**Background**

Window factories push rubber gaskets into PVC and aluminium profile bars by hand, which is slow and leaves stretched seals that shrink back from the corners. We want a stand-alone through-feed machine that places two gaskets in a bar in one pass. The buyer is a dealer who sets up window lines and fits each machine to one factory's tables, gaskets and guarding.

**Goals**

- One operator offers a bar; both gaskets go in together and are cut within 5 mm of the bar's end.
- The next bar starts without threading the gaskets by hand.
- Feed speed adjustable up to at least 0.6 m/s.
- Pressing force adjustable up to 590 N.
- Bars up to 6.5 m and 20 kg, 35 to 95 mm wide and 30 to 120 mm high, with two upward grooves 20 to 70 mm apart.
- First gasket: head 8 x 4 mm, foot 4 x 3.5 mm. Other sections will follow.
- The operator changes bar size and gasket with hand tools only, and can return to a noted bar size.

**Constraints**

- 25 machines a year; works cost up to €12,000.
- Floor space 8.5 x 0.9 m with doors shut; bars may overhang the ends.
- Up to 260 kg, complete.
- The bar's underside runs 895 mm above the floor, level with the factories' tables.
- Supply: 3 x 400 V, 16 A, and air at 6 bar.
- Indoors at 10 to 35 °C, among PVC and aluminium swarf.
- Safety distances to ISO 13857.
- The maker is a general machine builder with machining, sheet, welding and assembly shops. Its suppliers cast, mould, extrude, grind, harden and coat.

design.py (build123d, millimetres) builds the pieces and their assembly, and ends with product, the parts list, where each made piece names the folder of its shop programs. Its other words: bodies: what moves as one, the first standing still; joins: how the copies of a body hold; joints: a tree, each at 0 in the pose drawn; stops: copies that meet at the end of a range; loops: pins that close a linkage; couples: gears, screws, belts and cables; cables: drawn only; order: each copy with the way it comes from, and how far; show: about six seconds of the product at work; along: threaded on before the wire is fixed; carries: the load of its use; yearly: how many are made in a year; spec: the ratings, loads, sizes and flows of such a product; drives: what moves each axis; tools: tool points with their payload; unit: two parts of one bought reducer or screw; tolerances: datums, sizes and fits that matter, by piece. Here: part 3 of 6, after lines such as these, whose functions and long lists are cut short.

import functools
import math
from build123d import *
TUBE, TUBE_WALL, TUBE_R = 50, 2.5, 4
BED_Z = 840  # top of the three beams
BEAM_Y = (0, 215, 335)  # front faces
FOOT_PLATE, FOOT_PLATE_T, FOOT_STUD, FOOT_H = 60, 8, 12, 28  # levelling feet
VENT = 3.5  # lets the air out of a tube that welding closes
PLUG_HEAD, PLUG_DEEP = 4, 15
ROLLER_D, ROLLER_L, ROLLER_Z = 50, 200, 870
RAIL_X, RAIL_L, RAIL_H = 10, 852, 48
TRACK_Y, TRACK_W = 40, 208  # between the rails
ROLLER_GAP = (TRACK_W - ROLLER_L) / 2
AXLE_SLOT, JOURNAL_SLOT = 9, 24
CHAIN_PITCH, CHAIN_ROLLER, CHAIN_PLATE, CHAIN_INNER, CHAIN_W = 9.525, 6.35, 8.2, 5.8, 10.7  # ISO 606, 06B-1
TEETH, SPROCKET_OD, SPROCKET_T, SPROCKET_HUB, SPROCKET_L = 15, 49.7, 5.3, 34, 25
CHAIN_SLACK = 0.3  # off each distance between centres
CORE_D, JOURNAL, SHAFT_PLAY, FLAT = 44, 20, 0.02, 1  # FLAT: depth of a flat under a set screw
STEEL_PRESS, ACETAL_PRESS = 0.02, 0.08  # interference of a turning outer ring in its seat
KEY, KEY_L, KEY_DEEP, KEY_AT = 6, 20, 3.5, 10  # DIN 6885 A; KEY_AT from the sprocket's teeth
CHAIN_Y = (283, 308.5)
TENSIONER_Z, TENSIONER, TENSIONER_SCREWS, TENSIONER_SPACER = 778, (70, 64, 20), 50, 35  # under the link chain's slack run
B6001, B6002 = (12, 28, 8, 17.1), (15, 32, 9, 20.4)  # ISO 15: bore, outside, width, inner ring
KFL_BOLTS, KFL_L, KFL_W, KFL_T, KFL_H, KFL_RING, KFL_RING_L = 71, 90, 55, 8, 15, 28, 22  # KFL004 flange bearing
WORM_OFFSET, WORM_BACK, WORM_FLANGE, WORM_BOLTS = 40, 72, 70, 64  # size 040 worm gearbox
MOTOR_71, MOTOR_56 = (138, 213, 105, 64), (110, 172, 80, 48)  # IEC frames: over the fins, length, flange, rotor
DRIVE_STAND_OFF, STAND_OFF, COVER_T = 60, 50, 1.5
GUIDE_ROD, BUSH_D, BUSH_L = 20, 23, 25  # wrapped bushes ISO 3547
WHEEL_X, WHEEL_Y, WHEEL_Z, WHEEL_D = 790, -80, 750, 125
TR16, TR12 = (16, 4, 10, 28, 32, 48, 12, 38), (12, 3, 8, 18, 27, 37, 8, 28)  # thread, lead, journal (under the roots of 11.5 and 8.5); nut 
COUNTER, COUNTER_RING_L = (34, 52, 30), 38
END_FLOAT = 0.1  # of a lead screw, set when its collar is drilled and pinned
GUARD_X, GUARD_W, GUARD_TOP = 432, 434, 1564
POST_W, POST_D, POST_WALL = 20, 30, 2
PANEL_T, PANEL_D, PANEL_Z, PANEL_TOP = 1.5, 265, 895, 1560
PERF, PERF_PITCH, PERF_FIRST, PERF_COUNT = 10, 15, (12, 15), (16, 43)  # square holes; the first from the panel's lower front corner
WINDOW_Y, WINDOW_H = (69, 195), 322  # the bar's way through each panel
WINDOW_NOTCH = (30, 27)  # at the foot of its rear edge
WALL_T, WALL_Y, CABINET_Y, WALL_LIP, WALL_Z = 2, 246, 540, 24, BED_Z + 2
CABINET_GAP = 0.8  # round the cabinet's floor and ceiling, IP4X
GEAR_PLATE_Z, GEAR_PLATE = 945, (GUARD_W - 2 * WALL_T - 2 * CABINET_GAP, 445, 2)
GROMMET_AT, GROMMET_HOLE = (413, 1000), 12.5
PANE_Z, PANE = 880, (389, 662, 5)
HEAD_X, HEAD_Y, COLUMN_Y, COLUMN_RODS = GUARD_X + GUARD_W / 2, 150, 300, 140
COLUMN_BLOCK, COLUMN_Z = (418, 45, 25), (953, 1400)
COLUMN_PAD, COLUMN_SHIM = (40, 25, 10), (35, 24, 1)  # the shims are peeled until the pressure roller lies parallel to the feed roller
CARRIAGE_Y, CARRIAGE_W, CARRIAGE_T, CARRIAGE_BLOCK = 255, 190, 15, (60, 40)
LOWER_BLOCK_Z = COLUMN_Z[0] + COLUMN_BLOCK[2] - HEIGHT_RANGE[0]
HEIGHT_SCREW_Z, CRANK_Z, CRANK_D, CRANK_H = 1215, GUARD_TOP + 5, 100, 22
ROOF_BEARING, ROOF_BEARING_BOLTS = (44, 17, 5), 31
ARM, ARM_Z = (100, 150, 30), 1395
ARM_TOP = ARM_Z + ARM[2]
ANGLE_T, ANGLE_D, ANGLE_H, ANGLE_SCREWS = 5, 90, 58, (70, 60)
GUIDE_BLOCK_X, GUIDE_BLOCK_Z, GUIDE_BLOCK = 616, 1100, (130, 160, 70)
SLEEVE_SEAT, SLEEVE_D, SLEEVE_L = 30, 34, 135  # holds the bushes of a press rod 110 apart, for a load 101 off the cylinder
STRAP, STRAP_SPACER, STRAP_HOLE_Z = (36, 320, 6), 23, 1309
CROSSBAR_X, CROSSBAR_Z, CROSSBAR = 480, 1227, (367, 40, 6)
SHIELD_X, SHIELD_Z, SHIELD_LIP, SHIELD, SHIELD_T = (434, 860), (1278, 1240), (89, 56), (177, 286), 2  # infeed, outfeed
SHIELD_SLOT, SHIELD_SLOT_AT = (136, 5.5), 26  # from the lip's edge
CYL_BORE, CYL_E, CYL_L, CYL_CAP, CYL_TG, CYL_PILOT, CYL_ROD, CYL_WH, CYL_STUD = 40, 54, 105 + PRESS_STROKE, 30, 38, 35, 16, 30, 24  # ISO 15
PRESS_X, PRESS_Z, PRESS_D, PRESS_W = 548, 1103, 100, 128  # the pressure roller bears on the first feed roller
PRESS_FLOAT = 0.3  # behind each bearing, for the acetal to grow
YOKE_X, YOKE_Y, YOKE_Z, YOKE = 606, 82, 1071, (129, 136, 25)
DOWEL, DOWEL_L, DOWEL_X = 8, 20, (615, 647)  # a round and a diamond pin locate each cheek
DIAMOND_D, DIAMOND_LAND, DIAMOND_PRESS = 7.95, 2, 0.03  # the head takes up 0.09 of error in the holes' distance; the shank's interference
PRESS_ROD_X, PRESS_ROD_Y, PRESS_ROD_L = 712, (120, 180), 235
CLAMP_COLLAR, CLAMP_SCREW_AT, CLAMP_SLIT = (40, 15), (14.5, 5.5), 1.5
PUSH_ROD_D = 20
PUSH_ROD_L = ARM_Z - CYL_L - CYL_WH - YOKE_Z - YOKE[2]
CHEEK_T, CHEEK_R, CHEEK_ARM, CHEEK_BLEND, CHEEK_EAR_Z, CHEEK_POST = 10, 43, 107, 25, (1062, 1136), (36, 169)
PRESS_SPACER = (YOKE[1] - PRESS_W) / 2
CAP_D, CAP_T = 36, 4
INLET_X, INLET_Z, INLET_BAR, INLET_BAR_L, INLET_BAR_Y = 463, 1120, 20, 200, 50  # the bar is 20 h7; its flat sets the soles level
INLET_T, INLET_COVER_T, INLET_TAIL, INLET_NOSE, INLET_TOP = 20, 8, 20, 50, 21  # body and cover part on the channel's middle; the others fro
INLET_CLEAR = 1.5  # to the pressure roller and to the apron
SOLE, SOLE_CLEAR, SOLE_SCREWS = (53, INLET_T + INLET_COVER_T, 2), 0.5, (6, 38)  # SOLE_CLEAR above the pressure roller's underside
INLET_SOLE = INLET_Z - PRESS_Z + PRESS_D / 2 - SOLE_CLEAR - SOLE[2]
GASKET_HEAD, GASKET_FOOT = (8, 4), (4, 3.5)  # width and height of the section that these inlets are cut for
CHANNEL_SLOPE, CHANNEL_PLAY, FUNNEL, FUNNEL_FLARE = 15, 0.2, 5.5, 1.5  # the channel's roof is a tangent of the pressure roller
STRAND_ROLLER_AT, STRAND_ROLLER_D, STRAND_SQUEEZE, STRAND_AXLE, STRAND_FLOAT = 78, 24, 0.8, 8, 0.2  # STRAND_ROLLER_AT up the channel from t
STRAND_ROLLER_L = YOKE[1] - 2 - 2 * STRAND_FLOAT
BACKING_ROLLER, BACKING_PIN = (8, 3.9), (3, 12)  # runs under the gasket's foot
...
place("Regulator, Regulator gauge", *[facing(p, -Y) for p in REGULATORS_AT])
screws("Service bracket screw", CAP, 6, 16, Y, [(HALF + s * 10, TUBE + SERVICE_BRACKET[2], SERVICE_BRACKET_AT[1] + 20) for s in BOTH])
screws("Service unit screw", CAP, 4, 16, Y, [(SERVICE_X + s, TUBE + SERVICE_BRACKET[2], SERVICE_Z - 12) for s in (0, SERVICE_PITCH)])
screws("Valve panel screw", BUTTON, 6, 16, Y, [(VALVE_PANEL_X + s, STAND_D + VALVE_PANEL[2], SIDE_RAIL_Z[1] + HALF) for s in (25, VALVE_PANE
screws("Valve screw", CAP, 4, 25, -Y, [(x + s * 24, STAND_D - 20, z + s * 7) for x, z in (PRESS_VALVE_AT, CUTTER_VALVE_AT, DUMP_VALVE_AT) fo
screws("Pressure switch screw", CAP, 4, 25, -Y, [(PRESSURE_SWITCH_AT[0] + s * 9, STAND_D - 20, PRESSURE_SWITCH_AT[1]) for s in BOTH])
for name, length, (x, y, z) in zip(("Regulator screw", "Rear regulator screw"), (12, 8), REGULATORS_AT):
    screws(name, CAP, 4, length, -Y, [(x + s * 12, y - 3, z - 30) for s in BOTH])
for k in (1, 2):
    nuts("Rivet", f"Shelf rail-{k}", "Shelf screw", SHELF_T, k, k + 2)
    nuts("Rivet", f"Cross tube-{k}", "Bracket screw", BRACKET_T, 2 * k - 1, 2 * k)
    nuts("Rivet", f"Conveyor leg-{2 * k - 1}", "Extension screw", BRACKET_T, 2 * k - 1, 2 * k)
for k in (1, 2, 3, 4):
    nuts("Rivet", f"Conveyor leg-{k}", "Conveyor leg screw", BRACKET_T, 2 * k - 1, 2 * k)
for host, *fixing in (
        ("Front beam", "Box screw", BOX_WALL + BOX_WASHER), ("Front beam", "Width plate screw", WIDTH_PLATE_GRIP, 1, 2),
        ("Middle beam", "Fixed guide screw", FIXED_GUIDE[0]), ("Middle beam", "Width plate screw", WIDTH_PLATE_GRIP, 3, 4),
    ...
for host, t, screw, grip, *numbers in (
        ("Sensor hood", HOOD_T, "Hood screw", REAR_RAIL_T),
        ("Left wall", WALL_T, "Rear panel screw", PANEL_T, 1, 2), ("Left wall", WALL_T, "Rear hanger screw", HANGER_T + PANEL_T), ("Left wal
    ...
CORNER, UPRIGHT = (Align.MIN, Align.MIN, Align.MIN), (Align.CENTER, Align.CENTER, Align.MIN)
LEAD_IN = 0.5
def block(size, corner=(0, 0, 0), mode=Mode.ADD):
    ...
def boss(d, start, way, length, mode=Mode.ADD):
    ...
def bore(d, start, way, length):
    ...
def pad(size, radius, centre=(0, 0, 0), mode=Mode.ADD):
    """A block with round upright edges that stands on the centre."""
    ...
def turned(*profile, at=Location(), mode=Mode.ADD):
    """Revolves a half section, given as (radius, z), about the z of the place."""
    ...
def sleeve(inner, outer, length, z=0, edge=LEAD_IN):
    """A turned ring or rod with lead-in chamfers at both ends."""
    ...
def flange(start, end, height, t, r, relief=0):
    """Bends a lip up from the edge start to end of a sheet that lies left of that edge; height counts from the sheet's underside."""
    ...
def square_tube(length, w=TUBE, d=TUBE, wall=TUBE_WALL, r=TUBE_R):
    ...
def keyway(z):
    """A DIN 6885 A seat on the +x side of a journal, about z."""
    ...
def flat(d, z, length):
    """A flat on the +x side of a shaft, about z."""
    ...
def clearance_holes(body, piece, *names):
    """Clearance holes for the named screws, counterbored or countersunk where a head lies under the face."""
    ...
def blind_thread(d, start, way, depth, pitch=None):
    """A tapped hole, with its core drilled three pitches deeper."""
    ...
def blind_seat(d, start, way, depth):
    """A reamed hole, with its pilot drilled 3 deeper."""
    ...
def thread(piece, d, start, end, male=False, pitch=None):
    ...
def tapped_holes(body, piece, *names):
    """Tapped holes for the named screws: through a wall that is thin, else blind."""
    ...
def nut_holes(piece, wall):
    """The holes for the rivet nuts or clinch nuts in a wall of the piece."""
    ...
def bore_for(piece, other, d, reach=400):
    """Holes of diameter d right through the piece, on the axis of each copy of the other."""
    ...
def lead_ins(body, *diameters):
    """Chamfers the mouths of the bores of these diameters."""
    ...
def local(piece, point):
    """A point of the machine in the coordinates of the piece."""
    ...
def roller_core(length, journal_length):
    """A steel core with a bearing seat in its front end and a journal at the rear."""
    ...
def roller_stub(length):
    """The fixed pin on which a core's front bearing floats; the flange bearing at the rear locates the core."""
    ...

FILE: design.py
def make_column_ledge():
    """The column's top block hangs on two of these while it is shimmed and screwed."""
    with BuildPart() as ledge:
        pad(COLUMN_PAD, 2)
    return ledge.part


def make_column_foot():
    with BuildPart() as foot:
        block(COLUMN_BLOCK)
        bore_for("Column foot", "Column rod", GUIDE_ROD)
        lead_ins(foot, GUIDE_ROD)
        clearance_holes(foot, "Column foot", "Column screw")
        tapped_holes(foot, "Column foot", "Column rod set screw")
    return foot.part


def make_column_top():
    with BuildPart() as top:
        block(COLUMN_BLOCK)
        bore_for("Column top", "Column rod", GUIDE_ROD, reach=600)
        bore_for("Column top", "Height lead screw", TR12[2] + 2)
        lead_ins(top, GUIDE_ROD, TR12[2] + 2)
        clearance_holes(top, "Column top", "Column screw")
        tapped_holes(top, "Column top", "Column rod set screw", "Height counter screw")
    return top.part


def make_carriage_plate():
    with BuildPart() as plate:
        block((CARRIAGE_W, CARRIAGE_T, ARM_TOP - LOWER_BLOCK_Z))
        clearance_holes(plate, "Carriage plate", "Bush block screw", "Guide block screw", "Arm screw")
    return plate.part


def make_lower_bush_block():
    with BuildPart() as lower:
        block((CARRIAGE_W, *CARRIAGE_BLOCK))
        bore_for("Lower bush block", "Column rod", BUSH_D)
        lead_ins(lower, BUSH_D)
        bore(6, local("Lower bush block", AT["Height clamp knob"][0].position), X, CARRIAGE_W)  # tapped M6 for the clamp knob
        tapped_holes(lower, "Lower bush block", "Bush block screw")
    return lower.part


def make_upper_bush_block():
    with BuildPart() as upper:
        block((CARRIAGE_W, *CARRIAGE_BLOCK))
        bore_for("Upper bush block", "Column rod", BUSH_D, reach=600)
        bore_for("Upper bush block", "Height nut", TR12[3])
        lead_ins(upper, BUSH_D, TR12[3])
        tapped_holes(upper, "Upper bush block", "Bush block screw", "Height nut screw")
    return upper.part


def make_cylinder_arm():
    with BuildPart() as arm:
        block(ARM)
        bore(CYL_PILOT, local("Cylinder arm", (HEAD_X, HEAD_Y, ARM_Z)), Z, 5)  # takes the ISO 15552 centring collar
        lead_ins(arm, CYL_PILOT)
        clearance_holes(arm, "Cylinder arm", "Cylinder screw")
        tapped_holes(arm, "Cylinder arm", "Arm screw", "Angle screw")
    return arm.part


def make_head_angle():
    with BuildPart() as angle:
        block((ARM[0], ANGLE_D, ANGLE_T), (-ARM[0] / 2, -ANGLE_D, 0))
        flange((ARM[0] / 2, 0), (-ARM[0] / 2, 0), ANGLE_H, ANGLE_T, ANGLE_T)
        clearance_holes(angle, "Head angle", "Angle screw")
        tapped_holes(angle, "Head angle", "Strap top screw")
    return angle.part


def make_guide_block():
    with BuildPart() as guide:
        block(GUIDE_BLOCK)
        bore_for("Guide block", "Press rod", SLEEVE_SEAT)
        bore_for("Guide block", "Push rod", PUSH_ROD_D + 4)
        lead_ins(guide, SLEEVE_SEAT)
        tapped_holes(guide, "Guide block", "Guide block screw", "Strap screw")
    return guide.part


def make_guide_sleeve():
    a, spigot, r, shoulder = BUSH_D / 2, (SLEEVE_SEAT - 0.05) / 2, SLEEVE_D / 2, GUIDE_BLOCK[2]
    with BuildPart() as guide:
        turned((a + LEAD_IN, 0), (spigot - LEAD_IN, 0), (spigot, LEAD_IN), (spigot, shoulder), (r, shoulder), (r, SLEEVE_L - LEAD_IN), (r - LEAD_IN, SLEEVE_L),
               (a + LEAD_IN, SLEEVE_L), (a, SLEEVE_L - LEAD_IN), (a, LEAD_IN))
    return guide.part


def make_head_strap():
    with BuildPart() as strap:
        pad(STRAP, 2, (STRAP[0] / 2, STRAP[1] / 2, 0))
        bore(CLEARANCE[4], (STRAP[0] / 2, STRAP_HOLE_Z - GUIDE_BLOCK_Z, 0), Z, STRAP[2])
        clearance_holes(strap, "Head strap", "Strap screw", "Strap top screw", "Crossbar screw")
    return strap.part


def make_crossbar_spacer():
    with BuildPart() as spacer:
        block((STRAP[0], STRAP_SPACER, CROSSBAR[1]))
        clearance_holes(spacer, "Crossbar spacer", "Crossbar screw")
    return spacer.part


def make_crossbar():
    with BuildPart() as bar:
        pad(CROSSBAR, 2, (CROSSBAR[0] / 2, CROSSBAR[1] / 2, 0))
        tapped_holes(bar, "Crossbar", "Crossbar screw", "Shield screw")
    return bar.part


def head_shield(lip):
    """Rides with the head and narrows the guard's opening above the bar."""
    (depth, height), edge = SHIELD, 2 * SHIELD_T
    with BuildPart() as shield:
        block((depth - edge, height, SHIELD_T), (edge, -height / 2, 0))
        flange((edge, height / 2), (edge, -height / 2), lip, SHIELD_T, SHIELD_T)
        with BuildSketch(Plane((0, 0, lip - SHIELD_SLOT_AT), x_dir=Y, z_dir=X)):
            SlotOverall(*SHIELD_SLOT)
        extrude(amount=SHIELD_T, mode=Mode.SUBTRACT)
    return shield.part


def make_infeed_shield():
    """The apron slides close behind it and overlaps it over the whole stroke, so that no gap opens and shuts."""
    return head_shield(SHIELD_LIP[0])


def make_shield():
    return head_shield(SHIELD_LIP[1])


# ======== Press and cutter ========
def make_push_rod():
    with BuildPart() as rod:
        sleeve(0, PUSH_ROD_D, PUSH_ROD_L)
        tapped_holes(rod, "Push rod", "Push rod screw")
        blind_thread(12, (0, 0, PUSH_ROD_L), -Z, CYL_STUD + 2, pitch=1.25)  # takes the piston rod's M12 x 1.25
    return rod.part


def make_yoke():
    with BuildPart() as yoke:
        block(YOKE)
        bore_for("Yoke", "Press rod", GUIDE_ROD)
        lead_ins(yoke, GUIDE_ROD)
        for dowel in map(Plane, AT["Cheek dowel"] + AT["Diamond pin"]):
            blind_seat(DOWEL, local("Yoke", dowel.origin + dowel.z_dir * CHEEK_T), dowel.z_dir, DOWEL_L - CHEEK_T + 2)
        clearance_holes(yoke, "Yoke", "Push rod screw")
        tapped_holes(yoke, "Yoke", "Cheek screw", "Press rod set screw")
    return yoke.part


def make_head_cheek():
    (low, high), post_x = CHEEK_EAR_Z, BRIDGE_X + BRIDGE[0] + 4 - CHEEK_POST[0] - PRESS_X
    with BuildPart() as cheek:
        with BuildSketch() as outline:
            Circle(CHEEK_R)
            with Locations((0, YOKE_Z - PRESS_Z - 3)):
                RectangleRounded(CHEEK_ARM, YOKE[2] + 3, 2, align=CORNER[:2])
            fillet(outline.vertices().sort_by_distance((CHEEK_R, YOKE_TOP - PRESS_Z))[0], CHEEK_BLEND)
            with Locations((APRON_X - PRESS_X, low - PRESS_Z)):
                RectangleRounded(PRESS_X - APRON_X, high - low, 2, align=CORNER[:2])
            with Locations((post_x, 0)):
                RectangleRounded(*CHEEK_POST, 5, align=CORNER[:2])
        extrude(amount=CHEEK_T)
        bore(B6001[0], (0, 0, 0), Z, CHEEK_T)
        bore(INLET_BAR, (INLET_X - PRESS_X, INLET_Z - PRESS_Z, 0), Z, CHEEK_T)
        bore(STRAND_AXLE, (STRAND_X - PRESS_X, STRAND_Z - PRESS_Z, 0), Z, CHEEK_T)
        for x in DOWEL_X:
            bore(DOWEL, (x - PRESS_X, YOKE_Z + YOKE[2] / 2 - PRESS_Z, 0), Z, CHEEK_T)
        lead_ins(cheek, B6001[0], INLET_BAR, DOWEL)
        clearance_holes(cheek, "Head cheek", "Cheek screw", "Bridge screw")
        tapped_holes(cheek, "Head cheek", "Inlet bar set screw", "Strand axle set screw", "Apron screw")
    return cheek.part


def belt_groove(pitch_r, z):
    """A round-bottomed groove about the z axis, in which the belt's middle lies on that radius."""
    with BuildSketch(Plane.XZ) as section:
        with Locations((pitch_r - BELT_D / 2, z)):
            SlotOverall(3 * BELT_GROOVE, BELT_GROOVE, align=(Align.MIN, Align.CENTER))
    revolve(section.sketch, Axis.Z, mode=Mode.SUBTRACT)


def make_pressure_roller():
    r, seat, w = PRESS_D / 2, (B6001[1] - ACETAL_PRESS) / 2, B6001[2] + PRESS_FLOAT
    with BuildPart() as roller:
        turned((seat + LEAD_IN, 0), (r - 1, 0), (r, 1), (r, PRESS_W - 1), (r - 1, PRESS_W), (seat + LEAD_IN, PRESS_W), (seat, PRESS_W - LEAD_IN),
               (seat, PRESS_W - w), (seat - 2.5, PRESS_W - w), (seat - 2.5, w), (seat, w), (seat, LEAD_IN))
        belt_groove(BELT_R[0], BELT_Y - YOKE_Y - PRESS_SPACER)
    return roller.part


def make_pressure_axle():
    r, shoulder, length = (B6001[0] - SHAFT_PLAY) / 2, 8, YOKE[1] + 2 * CHEEK_T - 1
    end = (length - PRESS_W) / 2 + B6001[2]
    with BuildPart() as axle:
        turned((0, 0), (r - LEAD_IN, 0), (r, LEAD_IN), (r, end), (shoulder, end), (shoulder, length - end), (r, length - end), (r, length - LEAD_IN), (r - LEAD_IN, length), (0, length))
        tapped_holes(axle, "Pressure axle", "Axle screw")
    return axle.part


def make_pressure_spacer():
    with BuildPart() as spacer:
        sleeve(B6001[0] + 0.2, 17, PRESS_SPACER, edge=0.3)
    return spacer.part


def make_axle_cap():
    with BuildPart() as cap:
        turned((CLEARANCE[6] / 2, 0), (CAP_D / 2, 0), (CAP_D / 2, CAP_T - 1), (CAP_D / 2 - 1, CAP_T), (CLEARANCE[6] / 2, CAP_T))
    return cap.part


def make_inlet_bar():
    """Engraved above its flat with a millimetre scale from the front cheek's inner face, on which the inlets' outer faces are read."""
    with BuildPart() as bar:
        sleeve(0, INLET_BAR - SHAFT_PLAY, INLET_BAR_L, edge=1)
        flat(INLET_BAR, INLET_BAR_L / 2, INLET_BAR_L)
        for rank, arc in enumerate((70, 60, 50, 40)):  # the lines at each 50, 10, 5 and 1, the longest first
            with BuildSketch(Plane.XZ) as lines:
                with Locations([(INLET_BAR / 2, YOKE_Y - INLET_BAR_Y + mm) for mm in range(YOKE[1] + 1) if sum(mm % n > 0 for n in (50, 10, 5)) == rank]):
                    Rectangle(0.4, 0.2)
            revolve(lines.sketch, Axis.Z, revolution_arc=arc, mode=Mode.SUBTRACT)
    return bar.part


def inlet_grooves():
    """The grooves in an inlet's parting face, for the gasket's head, its foot, the foot's outlet and the blade: the corners of each, and its depth."""
    roof, ledge, floor = CHANNEL_PLAY, -GASKET_HEAD[1] - CHANNEL_PLAY, -GASKET_HEAD[1] - GASKET_FOOT[1] - 2 * CHANNEL_PLAY
    mouth, throat, nose = -INLET_TAIL - FUNNEL, FUNNEL - INLET_TAIL, INLET_NOSE + FUNNEL
    flare, below = Y * 2 * FUNNEL_FLARE, -INLET_SOLE - FUNNEL
    left, right, lip = BLADE_X - INLET_X - BLADE_PLAY, BLADE_X - INLET_X + BLADE[2] + BLADE_PLAY, SOLE[0] - INLET_TAIL
    window = [channel(STRAND_ROLLER_AT + back, roof + rise) for back, rise in ((9, 0), (4, 3), (-4, 3), (-9, 0))]  # leads the strand in again behind its roller
    head = [channel_at(mouth, roof) + flare, channel_at(throat, roof), *window, channel_at(nose, roof), channel_at(nose, ledge), channel_at(throat, ledge), channel_at(mouth, ledge) - flare]
    foot = [channel_at(mouth, ledge / 2), channel_at(nose, ledge / 2), channel_at(nose, floor), channel_at(throat, floor), channel_at(mouth, floor) - flare]
    outlet = [Vector(lip, below), channel_at(lip, ledge), channel_at(lip + 6, ledge), Vector(lip + 6, below)]
    blade = [Vector(right, INLET_TOP + FUNNEL), Vector(right, below), Vector(left, below), Vector(left, INLET_TOP + FUNNEL)]
    wide, narrow = (section[0] / 2 + CHANNEL_PLAY for section in (GASKET_HEAD, GASKET_FOOT))
    return {"head": (head, wide), "foot": (foot, narrow), "outlet": (outlet, narrow), "blade": (blade, BLADE[0] / 2 + BLADE_PLAY)}


def inlet_half(t, way):
    """Half of an inlet, from its parting face toward way. The channel holds the gasket foot down and opens over the bar's groove; the blade runs shut in across it."""
    hub, clear = Vector(PRESS_X - INLET_X, PRESS_Z - INLET_Z), PRESS_D / 2 + INLET_CLEAR
    with BuildSketch() as outline:
        with Locations((-INLET_TAIL, -INLET_SOLE)):
            Rectangle(INLET_TAIL + INLET_NOSE, INLET_SOLE + INLET_TOP, align=CORNER[:2])
        with Locations(hub + Y * clear):
            SlotCenterToCenter(2 * clear, 2 * clear, rotation=90, mode=Mode.SUBTRACT)
    extrude(outline.sketch, t, dir=way)
    bore(INLET_BAR, (0, 0, 0), way, t)
    bore(STRAND_ROLLER_D + 1, STRAND_ROLLER_IN, way, t)
    bore(BACKING_ROLLER[0] + 1, BACKING_ROLLER_IN, way, GASKET_FOOT[0] / 2 + CHANNEL_PLAY)
    for corners, depth in inlet_grooves().values():
        with BuildSketch() as groove:
            Polygon(*corners[::-1], align=None)
        extrude(groove.sketch, depth, dir=way, mode=Mode.SUBTRACT)
    with BuildSketch(Plane.XZ) as funnel:
        Polygon((FUNNEL - INLET_TAIL, 0), (-INLET_TAIL, FUNNEL), (-INLET_TAIL, -FUNNEL), align=None)
    extrude(funnel.sketch, INLET_SOLE, both=True, mode=Mode.SUBTRACT)


def inlet_body(piece, way):
    with BuildPart() as inlet:
        inlet_half(INLET_T, way)
        bore(BACKING_PIN[0], BACKING_ROLLER_IN, way, INLET_T)
        lead_ins(inlet, INLET_BAR)
        tapped_holes(inlet, piece, "Inlet set screw", "Inlet screw", "Sole screw")
    return inlet.part


def inlet_cover(piece, way):
    with BuildPart() as cover:
        inlet_half(INLET_COVER_T, way)
        bore(BACKING_PIN[0] + 0.1, BACKING_ROLLER_IN, way, INLET_COVER_T)
        lead_ins(cover, INLET_BAR)
        clearance_holes(cover, piece, "Inlet screw")
    return cover.part


def make_gasket_inlet():
    return inlet_body("Gasket inlet", Z)


def make_inlet_cover():
    return inlet_cover("Inlet cover", -Z)


def make_mirrored_gasket_inlet():
    return inlet_body("Mirrored gasket inlet", -Z)


def make_mirrored_inlet_cover():
    return inlet_cover("Mirrored inlet cover", Z)


def make_inlet_sole():
    """Takes the rub of a bar's end, and shuts the blade's slot from below."""
    with BuildPart() as sole:
        pad(SOLE, 1, (SOLE[0] / 2, 0, 0))
        for x in SOLE_SCREWS:
            bore(CLEARANCE[3], (x, 0, 0), Z, SOLE[2])
            turned((0, 0), (HEADS[SUNK][3][0] / 2, 0), (0, -HEADS[SUNK][3][0] / 2), at=Pos(x, 0, SOLE[2]), mode=Mode.SUBTRACT)
    return sole.part


def make_backing_roller():
    d, w = BACKING_ROLLER
    with BuildPart() as roller:
        sleeve(BACKING_PIN[0] + 0.1, d, w, z=-w / 2, edge=0.2)
    return roller.part


def make_strand_roller():
    """Turns with the pressure roller and pushes both strands down their channels; knurled where they run."""
    with BuildPart() as roller:
        sleeve(STRAND_AXLE + 2, STRAND_ROLLER_D, STRAND_ROLLER_L)
        belt_groove(BELT_R[1], BELT_Y - STRAND_Y)
    return roller.part


def make_apron():
    """Rides with the press, close above the bar, and keeps fingers from the strand roller, the blades' beam and the nip."""
    with BuildPart() as apron:
        with BuildSketch():
            RectangleRounded(*APRON[:2], 3, align=(Align.CENTER, Align.MIN))
            for z, slot in APRON_SLOTS.items():
                with Locations((0, z - APRON_Z)):
                    SlotOverall(*slot, mode=Mode.SUBTRACT)
        extrude(amount=APRON[2])
        clearance_holes(apron, "Apron", "Apron screw")
    return apron.part


def make_cutter_bridge():
    with BuildPart() as bridge:
        block(BRIDGE)
        tapped_holes(bridge, "Cutter bridge", "Bridge screw", "Cutter screw")
    return bridge.part


def make_blade_beam():
    with BuildPart() as beam:
        with BuildSketch():
            RectangleRounded(*BLADE_BEAM[:2], 3, align=(Align.CENTER, Align.MIN))
            with Locations((0, BLADE_PIN_Z - BLADE_BEAM_Z)):
                SlotOverall(*BLADE_BEAM_SLOT, mode=Mode.SUBTRACT)
        extrude(amount=BLADE_BEAM[2])
        clearance_holes(beam, "Blade beam", "Blade screw")
    return beam.part


def make_blade():
    w, h, t = BLADE
    with BuildPart() as blade:
        with BuildSketch(Plane.YZ):
            Polygon((0, 0), (h, 0), (h, t), (t / math.tan(math.radians(BLADE_BEVEL)), t), align=None)
        extrude(amount=w / 2, both=True)
        clearance_holes(blade, "Blade", "Blade pin")
    return blade.part


# ======== Guard and cabinet ========
def guard_tube(length, mitres):
    """A length of guard tube; its ends at the heights in mitres are cut at 45 degrees, shorter on +x."""
    square_tube(length, POST_W, POST_D, POST_WALL, POST_WALL + 1)
    for z in mitres:
        with BuildSketch(Plane.XZ) as wedge:
            Polygon((-POST_W / 2, z), (POST_W / 2, z), (POST_W / 2, abs(z - POST_W)), align=None)
        extrude(wedge.sketch, POST_D, both=True, mode=Mode.SUBTRACT)


def make_left_post():
    with BuildPart() as post:
        guard_tube(GUARD_TOP - BED_Z, [GUARD_TOP - BED_Z])
        nut_holes("Left post", POST_WALL)
    return post.part


def make_right_post():
    with BuildPart() as post:
        guard_tube(GUARD_TOP - BED_Z, [GUARD_TOP - BED_Z])
        nut_holes("Right post", POST_WALL)
    return post.part


def make_lintel():
    with BuildPart() as lintel:
        guard_tube(GUARD_W, [0, GUARD_W])
        nut_holes("Lintel", POST_WALL)
    return lintel.part


def make_sill():
    with BuildPart() as sill:
        square_tube(GUARD_W - 2 * POST_W, POST_W, POST_W, POST_WALL, POST_WALL + 1)
        bore(VENT, (0, 0, GUARD_W / 2 - POST_W), X, POST_W)
    return sill.part

def perforations():
    """The middles of a panel's square holes; a margin stays round the bar's opening and round each screw."""
    grid = [(PERF_FIRST[0] + i * PERF_PITCH, PERF_FIRST[1] + j * PERF_PITCH) for i in range(PERF_COUNT[0]) for j in range(PERF_COUNT[1])]
    seats = [(screw.position.Y, screw.position.Z - PANEL_Z) for screw in AT["Panel screw"] + AT["Rear panel screw"]]
    openings = [(WINDOW_Y[1], WINDOW_H), (WINDOW_Y[1] + WINDOW_NOTCH[0], WINDOW_NOTCH[1])]
    return [(y, z) for y, z in grid if not any(WINDOW_Y[0] - 7 < y < back + 7 and z < top + 7 for back, top in openings) and all(math.dist((y, z), seat) > 12 for seat in seats)]


def make_perforated_panel():
    with BuildPart() as panel:
        block((PANEL_D, PANEL_TOP - PANEL_Z, PANEL_T))
        block((WINDOW_Y[1] - WINDOW_Y[0], WINDOW_H, PANEL_T), (WINDOW_Y[0], 0, 0), Mode.SUBTRACT)
        block((*WINDOW_NOTCH, PANEL_T), (WINDOW_Y[1], 0, 0), Mode.SUBTRACT)
        clearance_holes(panel, "Perforated panel", "Panel screw", "Rear panel screw")
        blank = panel.faces().sort_by(Axis.Z)[0]
        squares = [Pos(y, z) * Wire.make_rect(PERF, PERF) for y, z in perforations()]
        extrude(Face(blank.outer_wire(), [*blank.inner_wires(), *squares]), PANEL_T, dir=Z, clean=False, mode=Mode.REPLACE)
    return panel.part


def cabinet_wall(hand):
    """A side wall that runs toward hand (1 or -1) along x, with lips for the roof and the back cover."""
    edge = 2 * WALL_T
    w, h = CABINET_Y - WALL_Y - edge, GUARD_TOP - WALL_Z - edge
    block((w, h, WALL_T), (min(0, hand * w), 0, 0))
    flange(*[(hand * w, 0), (hand * w, h - WALL_LIP)][::hand], WALL_LIP, WALL_T, WALL_T)
    flange(*[(hand * (w - 3), h), (0, h)][::hand], WALL_LIP, WALL_T, WALL_T)
    block((3, WALL_LIP, WALL_T), (hand * (w - 1.5) - 1.5, h - WALL_LIP, 0), Mode.SUBTRACT)  # corner relief


def make_left_wall():
    with BuildPart() as wall:
        cabinet_wall(1)
        block((14, RAIL_H + 2, WALL_T), mode=Mode.SUBTRACT)  # the rear rail passes
        bore_for("Left wall", "Wall grommet", GROMMET_HOLE)
        clearance_holes(wall, "Left wall", "Wall screw", "Puller screw", "Earth stud")
        nut_holes("Left wall", WALL_T)
    return wall.part


def make_right_wall():
    with BuildPart() as wall:
        cabinet_wall(-1)
        clearance_holes(wall, "Right wall", "Wall screw", "Earth stud")
        nut_holes("Right wall", WALL_T)
    return wall.part


def make_roof():
    with BuildPart() as roof:
        pad((GUARD_W - 4, CABINET_Y, COVER_T), 3, (GUARD_W / 2 - 2, CABINET_Y / 2, 0))
        bore_for("Roof", "Height wheel", TR12[2] + 3)
        clearance_holes(roof, "Roof", "Roof screw", "Lintel screw", "Roof bearing screw")
    return roof.part


def make_back_cover():
    """Shuts the cabinet without vents: its sheets give off the switchgear's 30 W at 13 K."""
    w, h = GUARD_W - 4, GUARD_TOP - WALL_Z
    with BuildPart() as cover:
        pad((w, h, COVER_T), 3, (w / 2, h / 2, 0))
        clearance_holes(cover, "Back cover", "Back cover screw", "Earth stud")
    return cover.part


def make_gear_plate():
    """Carries the switchgear; its two flanges are the floor and the ceiling of the cabinet."""
    t = GEAR_PLATE[2]
    a, b, lip = GEAR_PLATE[0] / 2, GEAR_PLATE[1] / 2 - 2 * t, CABINET_Y - CABINET_GAP - BEAM_Y[2] - TUBE
    with BuildPart() as plate:
        Box(2 * a, 2 * b, t, align=UPRIGHT)
        for s in BOTH:
            flange((s * a, s * b), (-s * a, s * b), lip, t, t)
        with Locations([(s * a, 0, lip - WALL_T) for s in BOTH]):
            Box(2 * (WALL_LIP - WALL_T), GEAR_PLATE[1], WALL_T, align=UPRIGHT, mode=Mode.SUBTRACT)  # passes the walls' lips
        for gland in AT["Cable gland"][len(BOX_GLANDS):]:
            seat = Plane(AT["Gear plate"][0].inverse() * gland)
            bore(GLAND_HOLE, seat.origin, -seat.z_dir, t)
        clearance_holes(plate, "Gear plate", "Gear plate screw")
        nut_holes("Gear plate", t)
    return plate.part


def make_door_pane():
    with BuildPart() as pane:
        pad(PANE, 3, (PANE[0] / 2, PANE[1] / 2, 0))
        clearance_holes(pane, "Door pane", "Flap screw", "Handle screw", "Magnet screw")
    return pane.part


# ======== Strand puller and guides ========
def housing_outline(inset, right):
    """The puller's five corners, y downward from its top edge, set in from the outside."""
    (w, h), (a, b) = HOUSING, HOUSING_CORNER
    slope = math.atan2(b, a)
    return [(a + inset * math.tan(slope / 2), inset), (right, inset), (right, h - inset), (inset, h - inset), (inset, b + inset * math.tan(math.pi / 4 - slope / 2))]


def make_puller_housing():
    """Slides off to the left on two slots, past the spools' journals and the tie rods."""
    corners = housing_outline(2 * COVER_T, HOUSING[0])
    with BuildPart() as housing:
        with BuildSketch():
            Polygon(*corners, align=None)
            for (x, z), d in [(spool, JOURNAL_SLOT) for spool in SPOOLS] + [((TIE_X, TIE_Z[0]), TIE_D + 2)]:
                with Locations((x - HOUSING_X + HOUSING[0] / 2, HOUSING_Z + HOUSING[1] - z)):
                    SlotCenterToCenter(HOUSING[0], d, mode=Mode.SUBTRACT)
        extrude(amount=COVER_T)
        for k in (0, 2, 3, 4):
            flange(corners[k], corners[(k + 1) % 5], COVER_T + STAND_OFF + PULLER_BACK_T, COVER_T, COVER_T, relief=1)
        clearance_holes(housing, "Puller housing", "Housing screw")
    return housing.part


def make_puller_filler():
    with BuildPart() as filler:
        block((HOUSING_X + HOUSING[0] - SPOOLS[0][0], FILLER_H, COVER_T))
        bore_for("Puller filler", "Spool core", JOURNAL_SLOT)
        bore_for("Puller filler", "Tie rod", TIE_D + 2)
        clearance_holes(filler, "Puller filler", "Housing screw")
    return filler.part


def make_puller_back_plate():
    corners = housing_outline(2 * COVER_T, GUARD_X - HOUSING_X - 2 * PULLER_BACK_T)
    gearbox = Location((PULLER_X - HOUSING_X, HOUSING_Z + HOUSING[1] - PULLER_Z), -PULLER_ANGLE)
    with BuildPart() as plate:
        with BuildSketch():
            Polygon(*corners, align=None)
            with Locations(gearbox * Pos(PULLER_TAKE_UP / 2, 0)):  # the gearbox slides away from the spool to tension its chain
                SlotCenterToCenter(PULLER_TAKE_UP, PLANET_PILOT + 0.3, mode=Mode.SUBTRACT)
                with PolarLocations(PLANET_BOLTS / 2, 4, 45, rotate=False):
                    SlotCenterToCenter(PULLER_TAKE_UP, CLEARANCE[6], mode=Mode.SUBTRACT)
        extrude(amount=PULLER_BACK_T)
        flange(corners[1], corners[2], PULLER_LIP, PULLER_BACK_T, PULLER_BACK_T)
        bore_for("Puller back plate", "Spool core", JOURNAL_SLOT)
        bore_for("Puller back plate", "Puller stand-off", 5)
        clearance_holes(plate, "Puller back plate", "Puller screw", "Tie rod screw", "Spool bearing screw")
    return plate.part


def make_puller_hanger():
    top = GUARD_TOP + COVER_T - HANGER_T - HANGER_Z
    low, high = (z - HANGER_Z for z in HANGER_BAND)
    with BuildPart() as hanger:
        block((HANGER_STRAP, top, HANGER_T), (HANGER_Y[0], 0, 0))
        block((HANGER_STRAP, top - low, HANGER_T), (HANGER_Y[1], low, 0))
        block((HANGER_Y[1] - HANGER_Y[0], high - low, HANGER_T), (HANGER_Y[0], low, 0))
        for y in HANGER_Y:
            flange((y + HANGER_STRAP, top), (y, top), HANGER_LIP, HANGER_T, HANGER_T)
        clearance_holes(hanger, "Puller hanger", "Hanger screw", "Rear hanger screw")
        tapped_holes(hanger, "Puller hanger", "Outer plate screw")
    return hanger.part


def make_puller_outer_plate():
    length, foot = HANGER_X - OUTER_X - OUTER_T - OUTER_R, OUTER_FOOT[0] / 2
    with BuildPart() as plate:
        with BuildSketch() as outline:
            Rectangle(length, OUTER_H, align=(Align.MIN, Align.CENTER))
            fillet(outline.vertices().group_by(Axis.X)[0], 10)
            with Locations((length, 0)):
                Rectangle(3, 2 * foot, align=(Align.MAX, Align.CENTER))
        extrude(amount=OUTER_T)
        flange((length, -foot), (length, foot), OUTER_FOOT[1], OUTER_T, OUTER_R)
        clearance_holes(plate, "Puller outer plate", "Spool screw", "Outer plate screw")
    return plate.part


def make_tie_rod():
    with BuildPart() as rod:
        sleeve(0, TIE_D, PULLER_BACK_Y - OUTER_Y)
        for z, way in ((0, Z), (PULLER_BACK_Y - OUTER_Y, -Z)):
            blind_thread(8, (0, 0, z), way, 17)
    return rod.part


def make_spool_core():
    with BuildPart() as core:
        roller_core(SPOOL_L, SPOOL_JOURNAL_L)
        keyway(PULLER_CHAIN_Y + KEY_AT - SPOOL_Y)
    return core.part


def make_spool_stub():
    with BuildPart() as stub:
        roller_stub(SPOOL_Y - OUTER_Y)
        blind_thread(8, (0, 0, 0), Z, 16)
    return stub.part


def make_spool_flange():
    a, r, hub, end = CORE_D / 2 + 0.05, FLANGE_D / 2, FLANGE_HUB / 2, FLANGE_T + FLANGE_HUB_L
    with BuildPart() as disc:
        turned((a + LEAD_IN, 0), (r - 1, 0), (r, 1), (r, FLANGE_T - 1), (r - 1, FLANGE_T), (hub, FLANGE_T), (hub, end - 1), (hub - 1, end), (a + LEAD_IN, end), (a, end - LEAD_IN), (a, LEAD_IN))
        tapped_holes(disc, "Spool flange", "Flange set screw")
    return disc.part


def make_post_clamp():
    w, d, h = POST_CLAMP
    with BuildPart() as clamp:
        block(POST_CLAMP, (-w / 2, -POST_SET, 0))
        bore(STRAND_POST + 0.2, (0, 0, 0), Z, h)
        bore(6, (-w / 2, 0, h / 2), X, w)  # for the thumb screw, from either side
        tapped_holes(clamp, "Post clamp", "Front clamp screw", "Rear clamp screw")
    return clamp.part


def make_front_strand_post():
    height, reach = EYE_Z - POST_Z, EYE_Y[0] - POST_Y[0] - EYE_D / 2 + EYE_SEAT
    with BuildPart() as post:
        with BuildLine(Plane.YZ):
            FilletPolyline((0, 0), (0, height), (reach, height), radius=POST_BEND)
        with BuildSketch():
            Circle(STRAND_POST / 2)
        sweep()
    return post.part


def make_rear_strand_post():
    with BuildPart() as post:
        boss(STRAND_POST, (0, 0, 0), Z, EYE_Z - POST_Z - EYE_D / 2 + EYE_SEAT)
    return post.part


def make_strand_eye():
    with BuildPart() as eye:
        sleeve(EYE_BORE, EYE_D, EYE_W, z=-EYE_W / 2, edge=1)
        bore(STRAND_POST + 0.1, (0, 0, 0), X, EYE_D)
    return eye.part


# ======== Air ========
def make_service_bracket():
    with BuildPart() as bracket:
        pad(SERVICE_BRACKET, 4, (SERVICE_BRACKET[0] / 2, SERVICE_BRACKET[1] / 2, 0))
        clearance_holes(bracket, "Service bracket", "Service bracket screw", "Service unit screw")
    return bracket.part


def make_valve_panel():
    with BuildPart() as panel:
        pad(VALVE_PANEL, 5, (VALVE_PANEL[0] / 2, VALVE_PANEL[1] / 2, 0))
        clearance_holes(panel, "Valve panel", "Valve panel screw")
        nut_holes("Valve panel", VALVE_PANEL[2])
    return panel.part


# ======== Bought parts, to their catalogue sizes ========
def hexagon(across, start, way, length, mode=Mode.ADD):
    with BuildSketch(Plane(facing(start, way))) as section:
        RegularPolygon(across / 2, 6, major_radius=False)
    extrude(section.sketch, length, mode=mode)


@functools.cache
def standard_screw(kind, d, length):
    (head, high, key), r, tip = HEADS[kind][d], d / 2, min(0.12 * d, 0.6)
    crown = {CAP: [(r, 0), (head / 2, 0), (head / 2, 0.9 * high), (0.45 * head, high), (0, high)],
             BUTTON: [(r, 0), (head / 2, 0), (head / 2, 0.15 * high), (0.45 * head, 0.4 * high), (0.35 * head, 0.75 * high), (0.2 * head, high), (0, high)],
             SUNK: [(r, r - head / 2), (head / 2, 0), (0, 0)]}.get(kind, [(r, 0), (0, 0)])
    with BuildPart() as screw:
        turned((0, -length), (r - tip, -length), (r, tip - length), *crown)
        if kind == HEX:
            hexagon(head, (0, 0, 0), Z, high)
        else:
            hexagon(key, (0, 0, crown[-1][1]), -Z, 0.55 * (high or min(d, length)), Mode.SUBTRACT)
    return screw.part


def make_screw(name):
    return standard_screw(*SCREWS[name])


def make_ring(inner, outer, length, z=0, edge=0.3):
    with BuildPart() as ring:
        sleeve(inner, outer, length, z, edge)
    return ring.part


def make_washer(inner, outer, t):
    with BuildPart() as washer:
        turned((inner / 2, 0), (outer / 2, 0), (outer / 2, t), (inner / 2, t))
    return washer.part


def make_nut(d, across, height):
    with BuildPart() as nut:
        hexagon(across, (0, 0, 0), Z, height)
        bore(d, (0, 0, 0), Z, height)
    return nut.part


def make_rivet_nut(d):
    hole, length = RIVET_NUT[d]
    r = hole / 2 + 0.015
    with BuildPart() as nut:
        turned((d / 2, 0), (hole / 2 + RIVET_HEAD, 0), (r, -RIVET_HEAD), (r, 0.5 - length), (r - 0.5, -length), (d / 2, -length))  # without the bulb that setting raises
    thread(f"Rivet nut M{d}", d, (0, 0, 0), (0, 0, -length))
    return nut.part


def make_clinch_nut(d):
    r, collar = CLINCH_NUT[d][0] / 2 + 0.015, CLINCH_NUT[d][1] / 2
    with BuildPart() as nut:
        turned((d / 2, -CLINCH_COLLAR), (collar, -CLINCH_COLLAR), (collar, 0), (r, 0), (r, CLINCH_SHANK - 0.2), (r - 0.2, CLINCH_SHANK), (d / 2, CLINCH_SHANK))
    thread(f"Clinch nut M{d}", d, (0, 0, CLINCH_SHANK), (0, 0, -CLINCH_COLLAR))
    return nut.part


def make_depth_collar():
    (d, w), (x, seat) = CLAMP_COLLAR, CLAMP_SCREW_AT
    with BuildPart() as collar:
        sleeve(GUIDE_ROD - SHAFT_PLAY, d, w)
        block((d / 2, CLAMP_SLIT, w), (0, -CLAMP_SLIT / 2, 0), Mode.SUBTRACT)
        bore(CLEARANCE[6], (x, 0, w / 2), Y, seat)
        bore(10.5, (x, seat, w / 2), Y, d / 2)
        bore(6, (x, 0, w / 2), -Y, d / 2)
    thread("Depth collar", 6, (x, -CLAMP_SLIT / 2, w / 2), (x, -12, w / 2))
    return collar.part


def make_pinned_collar(size):
    inner, outer, length, pin = size
    with BuildPart() as collar:
        sleeve(inner, outer, length)
        bore(pin, (-outer / 2, 0, length / 2), X, outer)
    return collar.part


def make_spring_pin(size):
    _, outer, _, pin = size
    return make_ring(0.6 * pin, pin + 0.04, outer - 0.6, 0.3 - outer / 2, 0.2)  # closed in its hole, without its slit


def make_diamond_pin():
    """A locating pin whose head bears on two lands only, across the line to its round neighbour."""
    with BuildPart() as pin:
        land, waist, r, head = DIAMOND_LAND / 2, 0.4 * DOWEL, (DOWEL + DIAMOND_PRESS) / 2, DIAMOND_D / 2
        turned((0, 0), (head - LEAD_IN, 0), (head, LEAD_IN), (head, CHEEK_T), (r, CHEEK_T), (r, DOWEL_L - LEAD_IN), (r - LEAD_IN, DOWEL_L), (0, DOWEL_L))
        with BuildSketch():
            Rectangle(2 * DOWEL, 2 * DOWEL)
            Polygon((waist, 0), (land, r), (-land, r), (-waist, 0), (-land, -r), (land, -r), align=None, mode=Mode.SUBTRACT)
        extrude(amount=CHEEK_T, mode=Mode.SUBTRACT)
    return pin.part


def make_tube_plug():
    inside = TUBE - 2 * TUBE_WALL + 0.04
    with BuildPart() as plug:
        pad((TUBE, TUBE, PLUG_HEAD), 6)
        fillet(plug.edges().group_by(Axis.Z)[-1], 2.5)
        pad((inside, inside, PLUG_DEEP), 2, (0, 0, -PLUG_DEEP))
        pad((inside - 4, inside - 4, PLUG_DEEP), 1, (0, 0, -PLUG_DEEP), Mode.SUBTRACT)
    return plug.part


def make_levelling_foot():
    with BuildPart() as foot:
        turned((0, 0), (30, 0), (30, 4.5), (11, 17), (FOOT_STUD / 2, 17), (FOOT_STUD / 2, FOOT_H + 49), (FOOT_STUD / 2 - 1, FOOT_H + 50), (0, FOOT_H + 50))
        hexagon(17, (0, 0, FOOT_H - 7), Z, 7)
    thread("Levelling foot", FOOT_STUD, (0, 0, FOOT_H), (0, 0, FOOT_H + 50), male=True)
    return foot.part


def make_roller_tube(gap=ROLLER_GAP):
    return make_ring(ROLLER_D - 3, ROLLER_D, TRACK_W - 2 * gap - 6, gap + 3)


def make_roller_heads(gap=ROLLER_GAP):
    """The two bearing housings of a conveyor roller and the sleeve between them."""
    r = ROLLER_D / 2
    end = [(7.03, gap), (16, gap), (16, gap + 1), (19, gap + 1), (19, gap), (r - 1, gap), (r, gap + 1), (r, gap + 3), (r - 1.5, gap + 3), (r - 1.5, gap + 21), (9, gap + 21)]
    with BuildPart() as heads:
        turned(*end, *[(a, TRACK_W - z) for a, z in end[::-1]])
    return heads.part


def make_roller_axle(piece, gap=ROLLER_GAP):
    with BuildPart() as axle:
        sleeve(0, 14, TRACK_W)
        for z, way in ((0, Z), (TRACK_W, -Z)):
            boss(18, Z * z + way * (gap - 1.05), way, 1)  # circlip
            blind_thread(8, (0, 0, z), way, 16)
            thread(piece, 8, (0, 0, z), Z * z + way * 16)
    return axle.part


def make_bearing_inner(size):
    return make_ring(size[0], size[3], size[2])


def make_bearing_outer(size):
    return make_ring(size[3] + 0.06, size[1], size[2])


def make_flange_bearing():
    r, ear = KFL_W / 2, (KFL_L - KFL_BOLTS) / 2
    lean = math.acos((r - ear) / (KFL_BOLTS / 2))
    with BuildPart() as housing:
        with BuildSketch():
            Circle(r)
            with GridLocations(KFL_BOLTS, 0, 2, 1):
                Circle(ear)
            quarter = [(r * math.cos(lean), r * math.sin(lean)), (KFL_BOLTS / 2 + ear * math.cos(lean), ear * math.sin(lean))]
            half = quarter + [(x, -y) for x, y in quarter[::-1]]
            Polygon(*(half + [(-x, -y) for x, y in half])[::-1], align=None)
            with GridLocations(KFL_BOLTS, 0, 2, 1):
                Circle(CLEARANCE[8] / 2, mode=Mode.SUBTRACT)
        extrude(amount=KFL_T)
        boss(KFL_W - 8, (0, 0, 0), Z, KFL_H)
        bore(KFL_RING + 0.1, (0, 0, 0), Z, KFL_H)
        bore(KFL_RING + 6.1, (0, 0, 3.95), Z, 7.1)
    return housing.part


def make_flange_bearing_ring():
    with BuildPart() as ring:
        sleeve(JOURNAL, KFL_RING, KFL_RING_L - 1, z=1)
        sleeve(JOURNAL + 2, KFL_RING + 6, 7, z=4)
        tapped_holes(ring, "Flange bearing ring", "Ring set screw")
    return ring.part


PITCH_R = CHAIN_PITCH / 2 / math.sin(math.pi / TEETH)


def make_sprocket():
    seat = CHAIN_ROLLER / 2 + 0.04
    with BuildPart() as sprocket:
        with BuildSketch(Plane.XY.offset(-SPROCKET_T / 2)):
            Circle(SPROCKET_OD / 2)
            with PolarLocations(PITCH_R, TEETH):
                Circle(seat, mode=Mode.SUBTRACT)
                Polygon((-seat / 2, -seat * 0.86), (3, -seat - 2), (3, seat + 2), (-seat / 2, seat * 0.86), align=None, mode=Mode.SUBTRACT)
        extrude(amount=SPROCKET_T)
        boss(SPROCKET_HUB, (0, 0, -SPROCKET_T / 2), Z, SPROCKET_L)
        bore(JOURNAL, (0, 0, -SPROCKET_T / 2), Z, SPROCKET_L)
        block((JOURNAL / 2 + 2.8, KEY, SPROCKET_L), (0, -KEY / 2, -SPROCKET_T / 2), Mode.SUBTRACT)
        tapped_holes(sprocket, "Sprocket", "Sprocket set screw")
    return sprocket.part


def make_chain(links, angle):
    """A closed chain round two like sprockets, the first at the origin; its slack run is straight"""
    run, step = (links - TEETH) / 2, 360 / TEETH
    span, rollers = run * CHAIN_PITCH - CHAIN_SLACK, []
    for k in range(links):
        far, s = divmod(k + angle / step % 1, links / 2)
        point = Vector(s * span / run, PITCH_R) if s < run else Vector(span, 0) + Vector(0, PITCH_R).rotate(Axis.Z, (run - s) * step)
        rollers.append(Vector(span, 0) - point if far else point)
    with BuildPart() as chain:
        with BuildSketch(Plane.XY.offset(CHAIN_INNER / 2), Plane.XY.offset(-CHAIN_W / 2)):
            with Locations((span / 2, 0)):
                SlotCenterToCenter(span, 2 * PITCH_R + CHAIN_PLATE)
                SlotCenterToCenter(span, 2 * PITCH_R - CHAIN_PLATE, mode=Mode.SUBTRACT)
        extrude(amount=(CHAIN_W - CHAIN_INNER) / 2)  # the side plates as two bands
        with Locations(rollers):
            Cylinder(CHAIN_ROLLER / 2, CHAIN_INNER)
    return chain.part


def make_chain_tensioner():
    """A spring box and the arched shoe that it presses up against the chain, as one piece"""
    (w, h, t), top = TENSIONER, ROLLER_Z - PITCH_R - CHAIN_PLATE / 2 - TENSIONER_Z
    with BuildPart() as tensioner:
        pad((w, h - 20, t), 3, (0, h / 2 - 22, 0))
        with BuildSketch(Plane.XY.offset(2)):
            with BuildLine():
                ThreePointArc((w / 2 - 5, top - 6), (0, top), (5 - w / 2, top - 6))
                Polyline((5 - w / 2, top - 6), (5 - w / 2, 20), (w / 2 - 5, 20), (w / 2 - 5, top - 6))
            make_face()
        extrude(amount=t - 3)
        clearance_holes(tensioner, "Chain tensioner", "Tensioner screw")
    return tensioner.part


def make_strand_belt():
    """The belt round the pressure roller, which is at the origin, and the strand roller."""
    (large, small), span = BELT_R, math.hypot(PRESS_X - STRAND_X, PRESS_Z - STRAND_Z)
    lean = math.asin((large - small) / span)
    start, end = (large * math.sin(lean), large * math.cos(lean)), (span + small * math.sin(lean), small * math.cos(lean))
    with BuildPart() as belt:
        with BuildLine() as middle:
            Line(start, end)
            ThreePointArc(end, (span + small, 0), (end[0], -end[1]))
            Line((end[0], -end[1]), (start[0], -start[1]))
            ThreePointArc((start[0], -start[1]), (-large, 0), start)
        with BuildSketch(Plane((*start, 0), z_dir=(math.cos(lean), -math.sin(lean), 0))):
            Circle(BELT_D / 2)
        sweep(path=middle.wire())
    return belt.part


def make_parallel_key():
    with BuildPart() as key:
        with BuildSketch(Plane((0, 0, 0), x_dir=Z, z_dir=X)):
            SlotOverall(KEY_L, KEY)
        extrude(amount=KEY)
    return key.part


def make_motor_stator(size):
    """An IEC motor behind its B14 flange: finned housing, fan cowl and terminal box."""
    d, length, flange_d, rotor = size
    with BuildPart() as motor:
        turned((0, 0), (flange_d / 2, 0), (flange_d / 2, -12), (d / 2 - 10, -18), (d / 2 - 10, 55 - length), (d / 2, 55 - length), (d / 2, 14 - length), (d / 2 - 14, -length), (0, -length))
        with BuildSketch(Plane.XY.offset(-24)):
            with PolarLocations(d / 2 - 6.5, 24):
                Rectangle(11, 3)
        extrude(amount=79 - length)
        block((70, 48, 76), (-35, d / 2 - 10, -104))
        boss(22, (-35, d / 2 + 18, -66), -X, 18)  # gland
        bore(8.2, (-53, d / 2 + 18, -66), X, 24)
        bore(rotor + 1, (0, 0, -25), -Z, length - 90)
        bore(12.06, (0, 0, 0), -Z, length - 45)
    return motor.part


def make_motor_rotor(size, d, reach):
    """The rotor and its shaft, which ends in the gearbox's worm or sun pinion."""
    _, length, _, rotor = size
    with BuildPart() as shaft:
        boss(12, (0, 0, 46 - length), Z, length - 45)
        boss(rotor, (0, 0, -25.1), -Z, length - 90.2)
        boss(d, (0, 0, 1), Z, reach - 1)
    return shaft.part


def make_feed_gear_case():
    worm = (-WORM_FLANGE, WORM_OFFSET, -WORM_BACK)
    with BuildPart() as case:
        pad((90, 90, 10), 8, (0, 0, -10))
        boss(60, (0, 0, 0), -Z, WORM_BACK)
        pad((100, 121, 78), 12, (0, 10.5, -WORM_BACK - 39))
        boss(MOTOR_71[2], worm, X, 10)
        boss(56, worm, X, 25)
        bore(20, worm, X, 110)
        bore(62, (0, 0, -WORM_BACK - 10.1), Z, 20.2)
        bore(JOURNAL + 0.04, (0, 0, 0), -Z, 100)
        tapped_holes(case, "Feed gear case", "Gearbox screw")
    return case.part


def make_feed_gear_output():
    key = BEAM_Y[2] - CHAIN_Y[1] + KEY_AT
    with BuildPart() as shaft:
        sleeve(0, JOURNAL - SHAFT_PLAY, key + 13 + 98, z=-98)
        boss(60, (0, 0, -WORM_BACK - 10), Z, 20)  # the worm wheel
        keyway(key)
    return shaft.part


def make_puller_gear_case():
    with BuildPart() as case:
        sleeve(0, PLANET_D, PLANET_L, z=-PLANET_L, edge=1)
        boss(PLANET_PILOT, (0, 0, 0), Z, 3)
        bore(57, (0, 0, -24.9), -Z, 20.2)
        bore(JOURNAL + 0.04, (0, 0, 3), -Z, PLANET_L + 3)
        tapped_holes(case, "Puller gear case", "Planet screw")
    return case.part


def make_puller_gear_output():
    key = PULLER_REAR - PULLER_CHAIN_Y - KEY_AT
    with BuildPart() as shaft:
        sleeve(0, JOURNAL - SHAFT_PLAY, key + 13 + 30, z=-30)
        boss(56, (0, 0, -25), -Z, 20)  # the planet carrier
        bore(12.2, (0, 0, -45), Z, 14)
        keyway(key)
    return shaft.part


def make_stand_off(piece, length):
    with BuildPart() as post:
        hexagon(8, (0, 0, 0), Z, length)
        boss(5, (0, 0, 0), -Z, 6)
        bore(5, (0, 0, length), -Z, 10)
    thread(piece, 5, (0, 0, 0), (0, 0, -6), male=True)
    thread(piece, 5, (0, 0, length), (0, 0, length - 10))
    return post.part


def make_guide_rod(length):
    return make_ring(0, GUIDE_ROD - SHAFT_PLAY, length, edge=1)


def make_press_rod():
    with BuildPart() as rod:
        sleeve(0, GUIDE_ROD - SHAFT_PLAY, PRESS_ROD_L, edge=1)
        flat(GUIDE_ROD, YOKE[2] / 2, 6.5)  # its ends catch the set screw
    return rod.part


def make_wrapped_bush():
    return make_ring(GUIDE_ROD + 0.04, BUSH_D + 0.03, BUSH_L, edge=0.5)


def make_journal_bush(d, flange_d, length):
    with BuildPart() as bush:
        r = d / 2 + 1.01
        turned((d / 2 + 0.02, 1), (flange_d / 2, 1), (flange_d / 2, 0), (r, 0), (r, 0.4 - length), (r - 0.4, -length), (d / 2 + 0.02, -length))
    return bush.part


def make_column_shim():
    w, h, t = COLUMN_SHIM
    with BuildPart() as shim:
        with BuildSketch():
            RectangleRounded(w, h, 2)
            with Locations((0, -h / 2)):
                SlotCenterToCenter(h, CLEARANCE[8], rotation=90, mode=Mode.SUBTRACT)
        extrude(amount=t)
    return shim.part


def make_roof_bearing():
    length, w, t = ROOF_BEARING
    with BuildPart() as bearing:
        with BuildSketch():
            SlotOverall(length, w)
        extrude(amount=t)
        boss(w, (0, 0, 0), Z, 2 * t)
        bore(TR12[2] + 0.05, (0, 0, 0), Z, 2 * t)
        lead_ins(bearing, TR12[2] + 0.05)
        clearance_holes(bearing, "Roof bearing", "Roof bearing screw")
    return bearing.part


def make_lead_screw(axis, wheel, size, pin, threaded, journal):
    piece = axis + " lead screw"
    with BuildPart() as screw:
        sleeve(0, size[0], threaded, z=-threaded)
        sleeve(0, size[2] - SHAFT_PLAY, journal + 1, z=-1)
        bore_for(piece, axis + " collar pin", pin)
        flat(size[2], local(piece, AT[wheel + " set screw"][0].position).Z, 8)
    return screw.part


def make_lead_nut(piece, size):
    d, _, _, body, length, flange_d, t, _ = size
    with BuildPart() as nut:
        sleeve(d + 0.1, body - 0.05, length + t, z=-length)
        sleeve(d + 0.1, flange_d, t)
        clearance_holes(nut, piece, piece + " screw")
    return nut.part


def make_counter(piece, screw):
    with BuildPart() as case:
        pad(COUNTER, 8, (0, 4, 0))
        bore(20.2, (0, 0, 0), Z, COUNTER[2])
        block((20, 7, 1), (-10, 21.5, COUNTER[2] - 1), Mode.SUBTRACT)  # the window over the figures
        clearance_holes(case, piece, screw)
    return case.part


def make_counter_ring(piece, d, screw):
    with BuildPart() as ring:
        sleeve(d, 20, COUNTER_RING_L, z=1 + END_FLOAT)
        tapped_holes(ring, piece, screw)
    return ring.part


def make_handwheel():
    rim = WHEEL_D / 2 - 8
    with BuildPart() as wheel:
        Torus(rim, 8, rotation=(0, 0, 30))
        sleeve(0, 28, 36, z=-30, edge=2)
        with BuildSketch(Plane.XY.offset(-4)):
            with PolarLocations(rim / 2 + 4, 3, 180):
                Rectangle(rim - 12, 13)
        extrude(amount=7)
        block((12, 12, 9), (-rim - 6, -6, 0))
        turned((0, 9), (5, 9), (5, 16), (8.5, 20), (11, 58), (9, 68), (5, 72), (0, 72), at=Pos(-rim, 0, 0))  # the grip
        bore(TR16[2], (0, 0, -30), Z, 30.5)
        tapped_holes(wheel, "Handwheel", "Handwheel set screw")
    return wheel.part


def make_height_wheel():
    r = CRANK_D / 2
    with BuildPart() as wheel:
        turned((TR12[2] / 2, 0), (13, 0), (13, 12), (r - 3, 12), (r, 15), (r, CRANK_H - 3), (r - 3, CRANK_H), (r - 10, CRANK_H), (r - 14, 17), (13, 17), (13, CRANK_H), (TR12[2] / 2, CRANK_H))
        block((30, 12, 5), (-r + 4, -6, 17))  # the grip, folded in
        tapped_holes(wheel, "Height wheel", "Height wheel set screw")
    return wheel.part
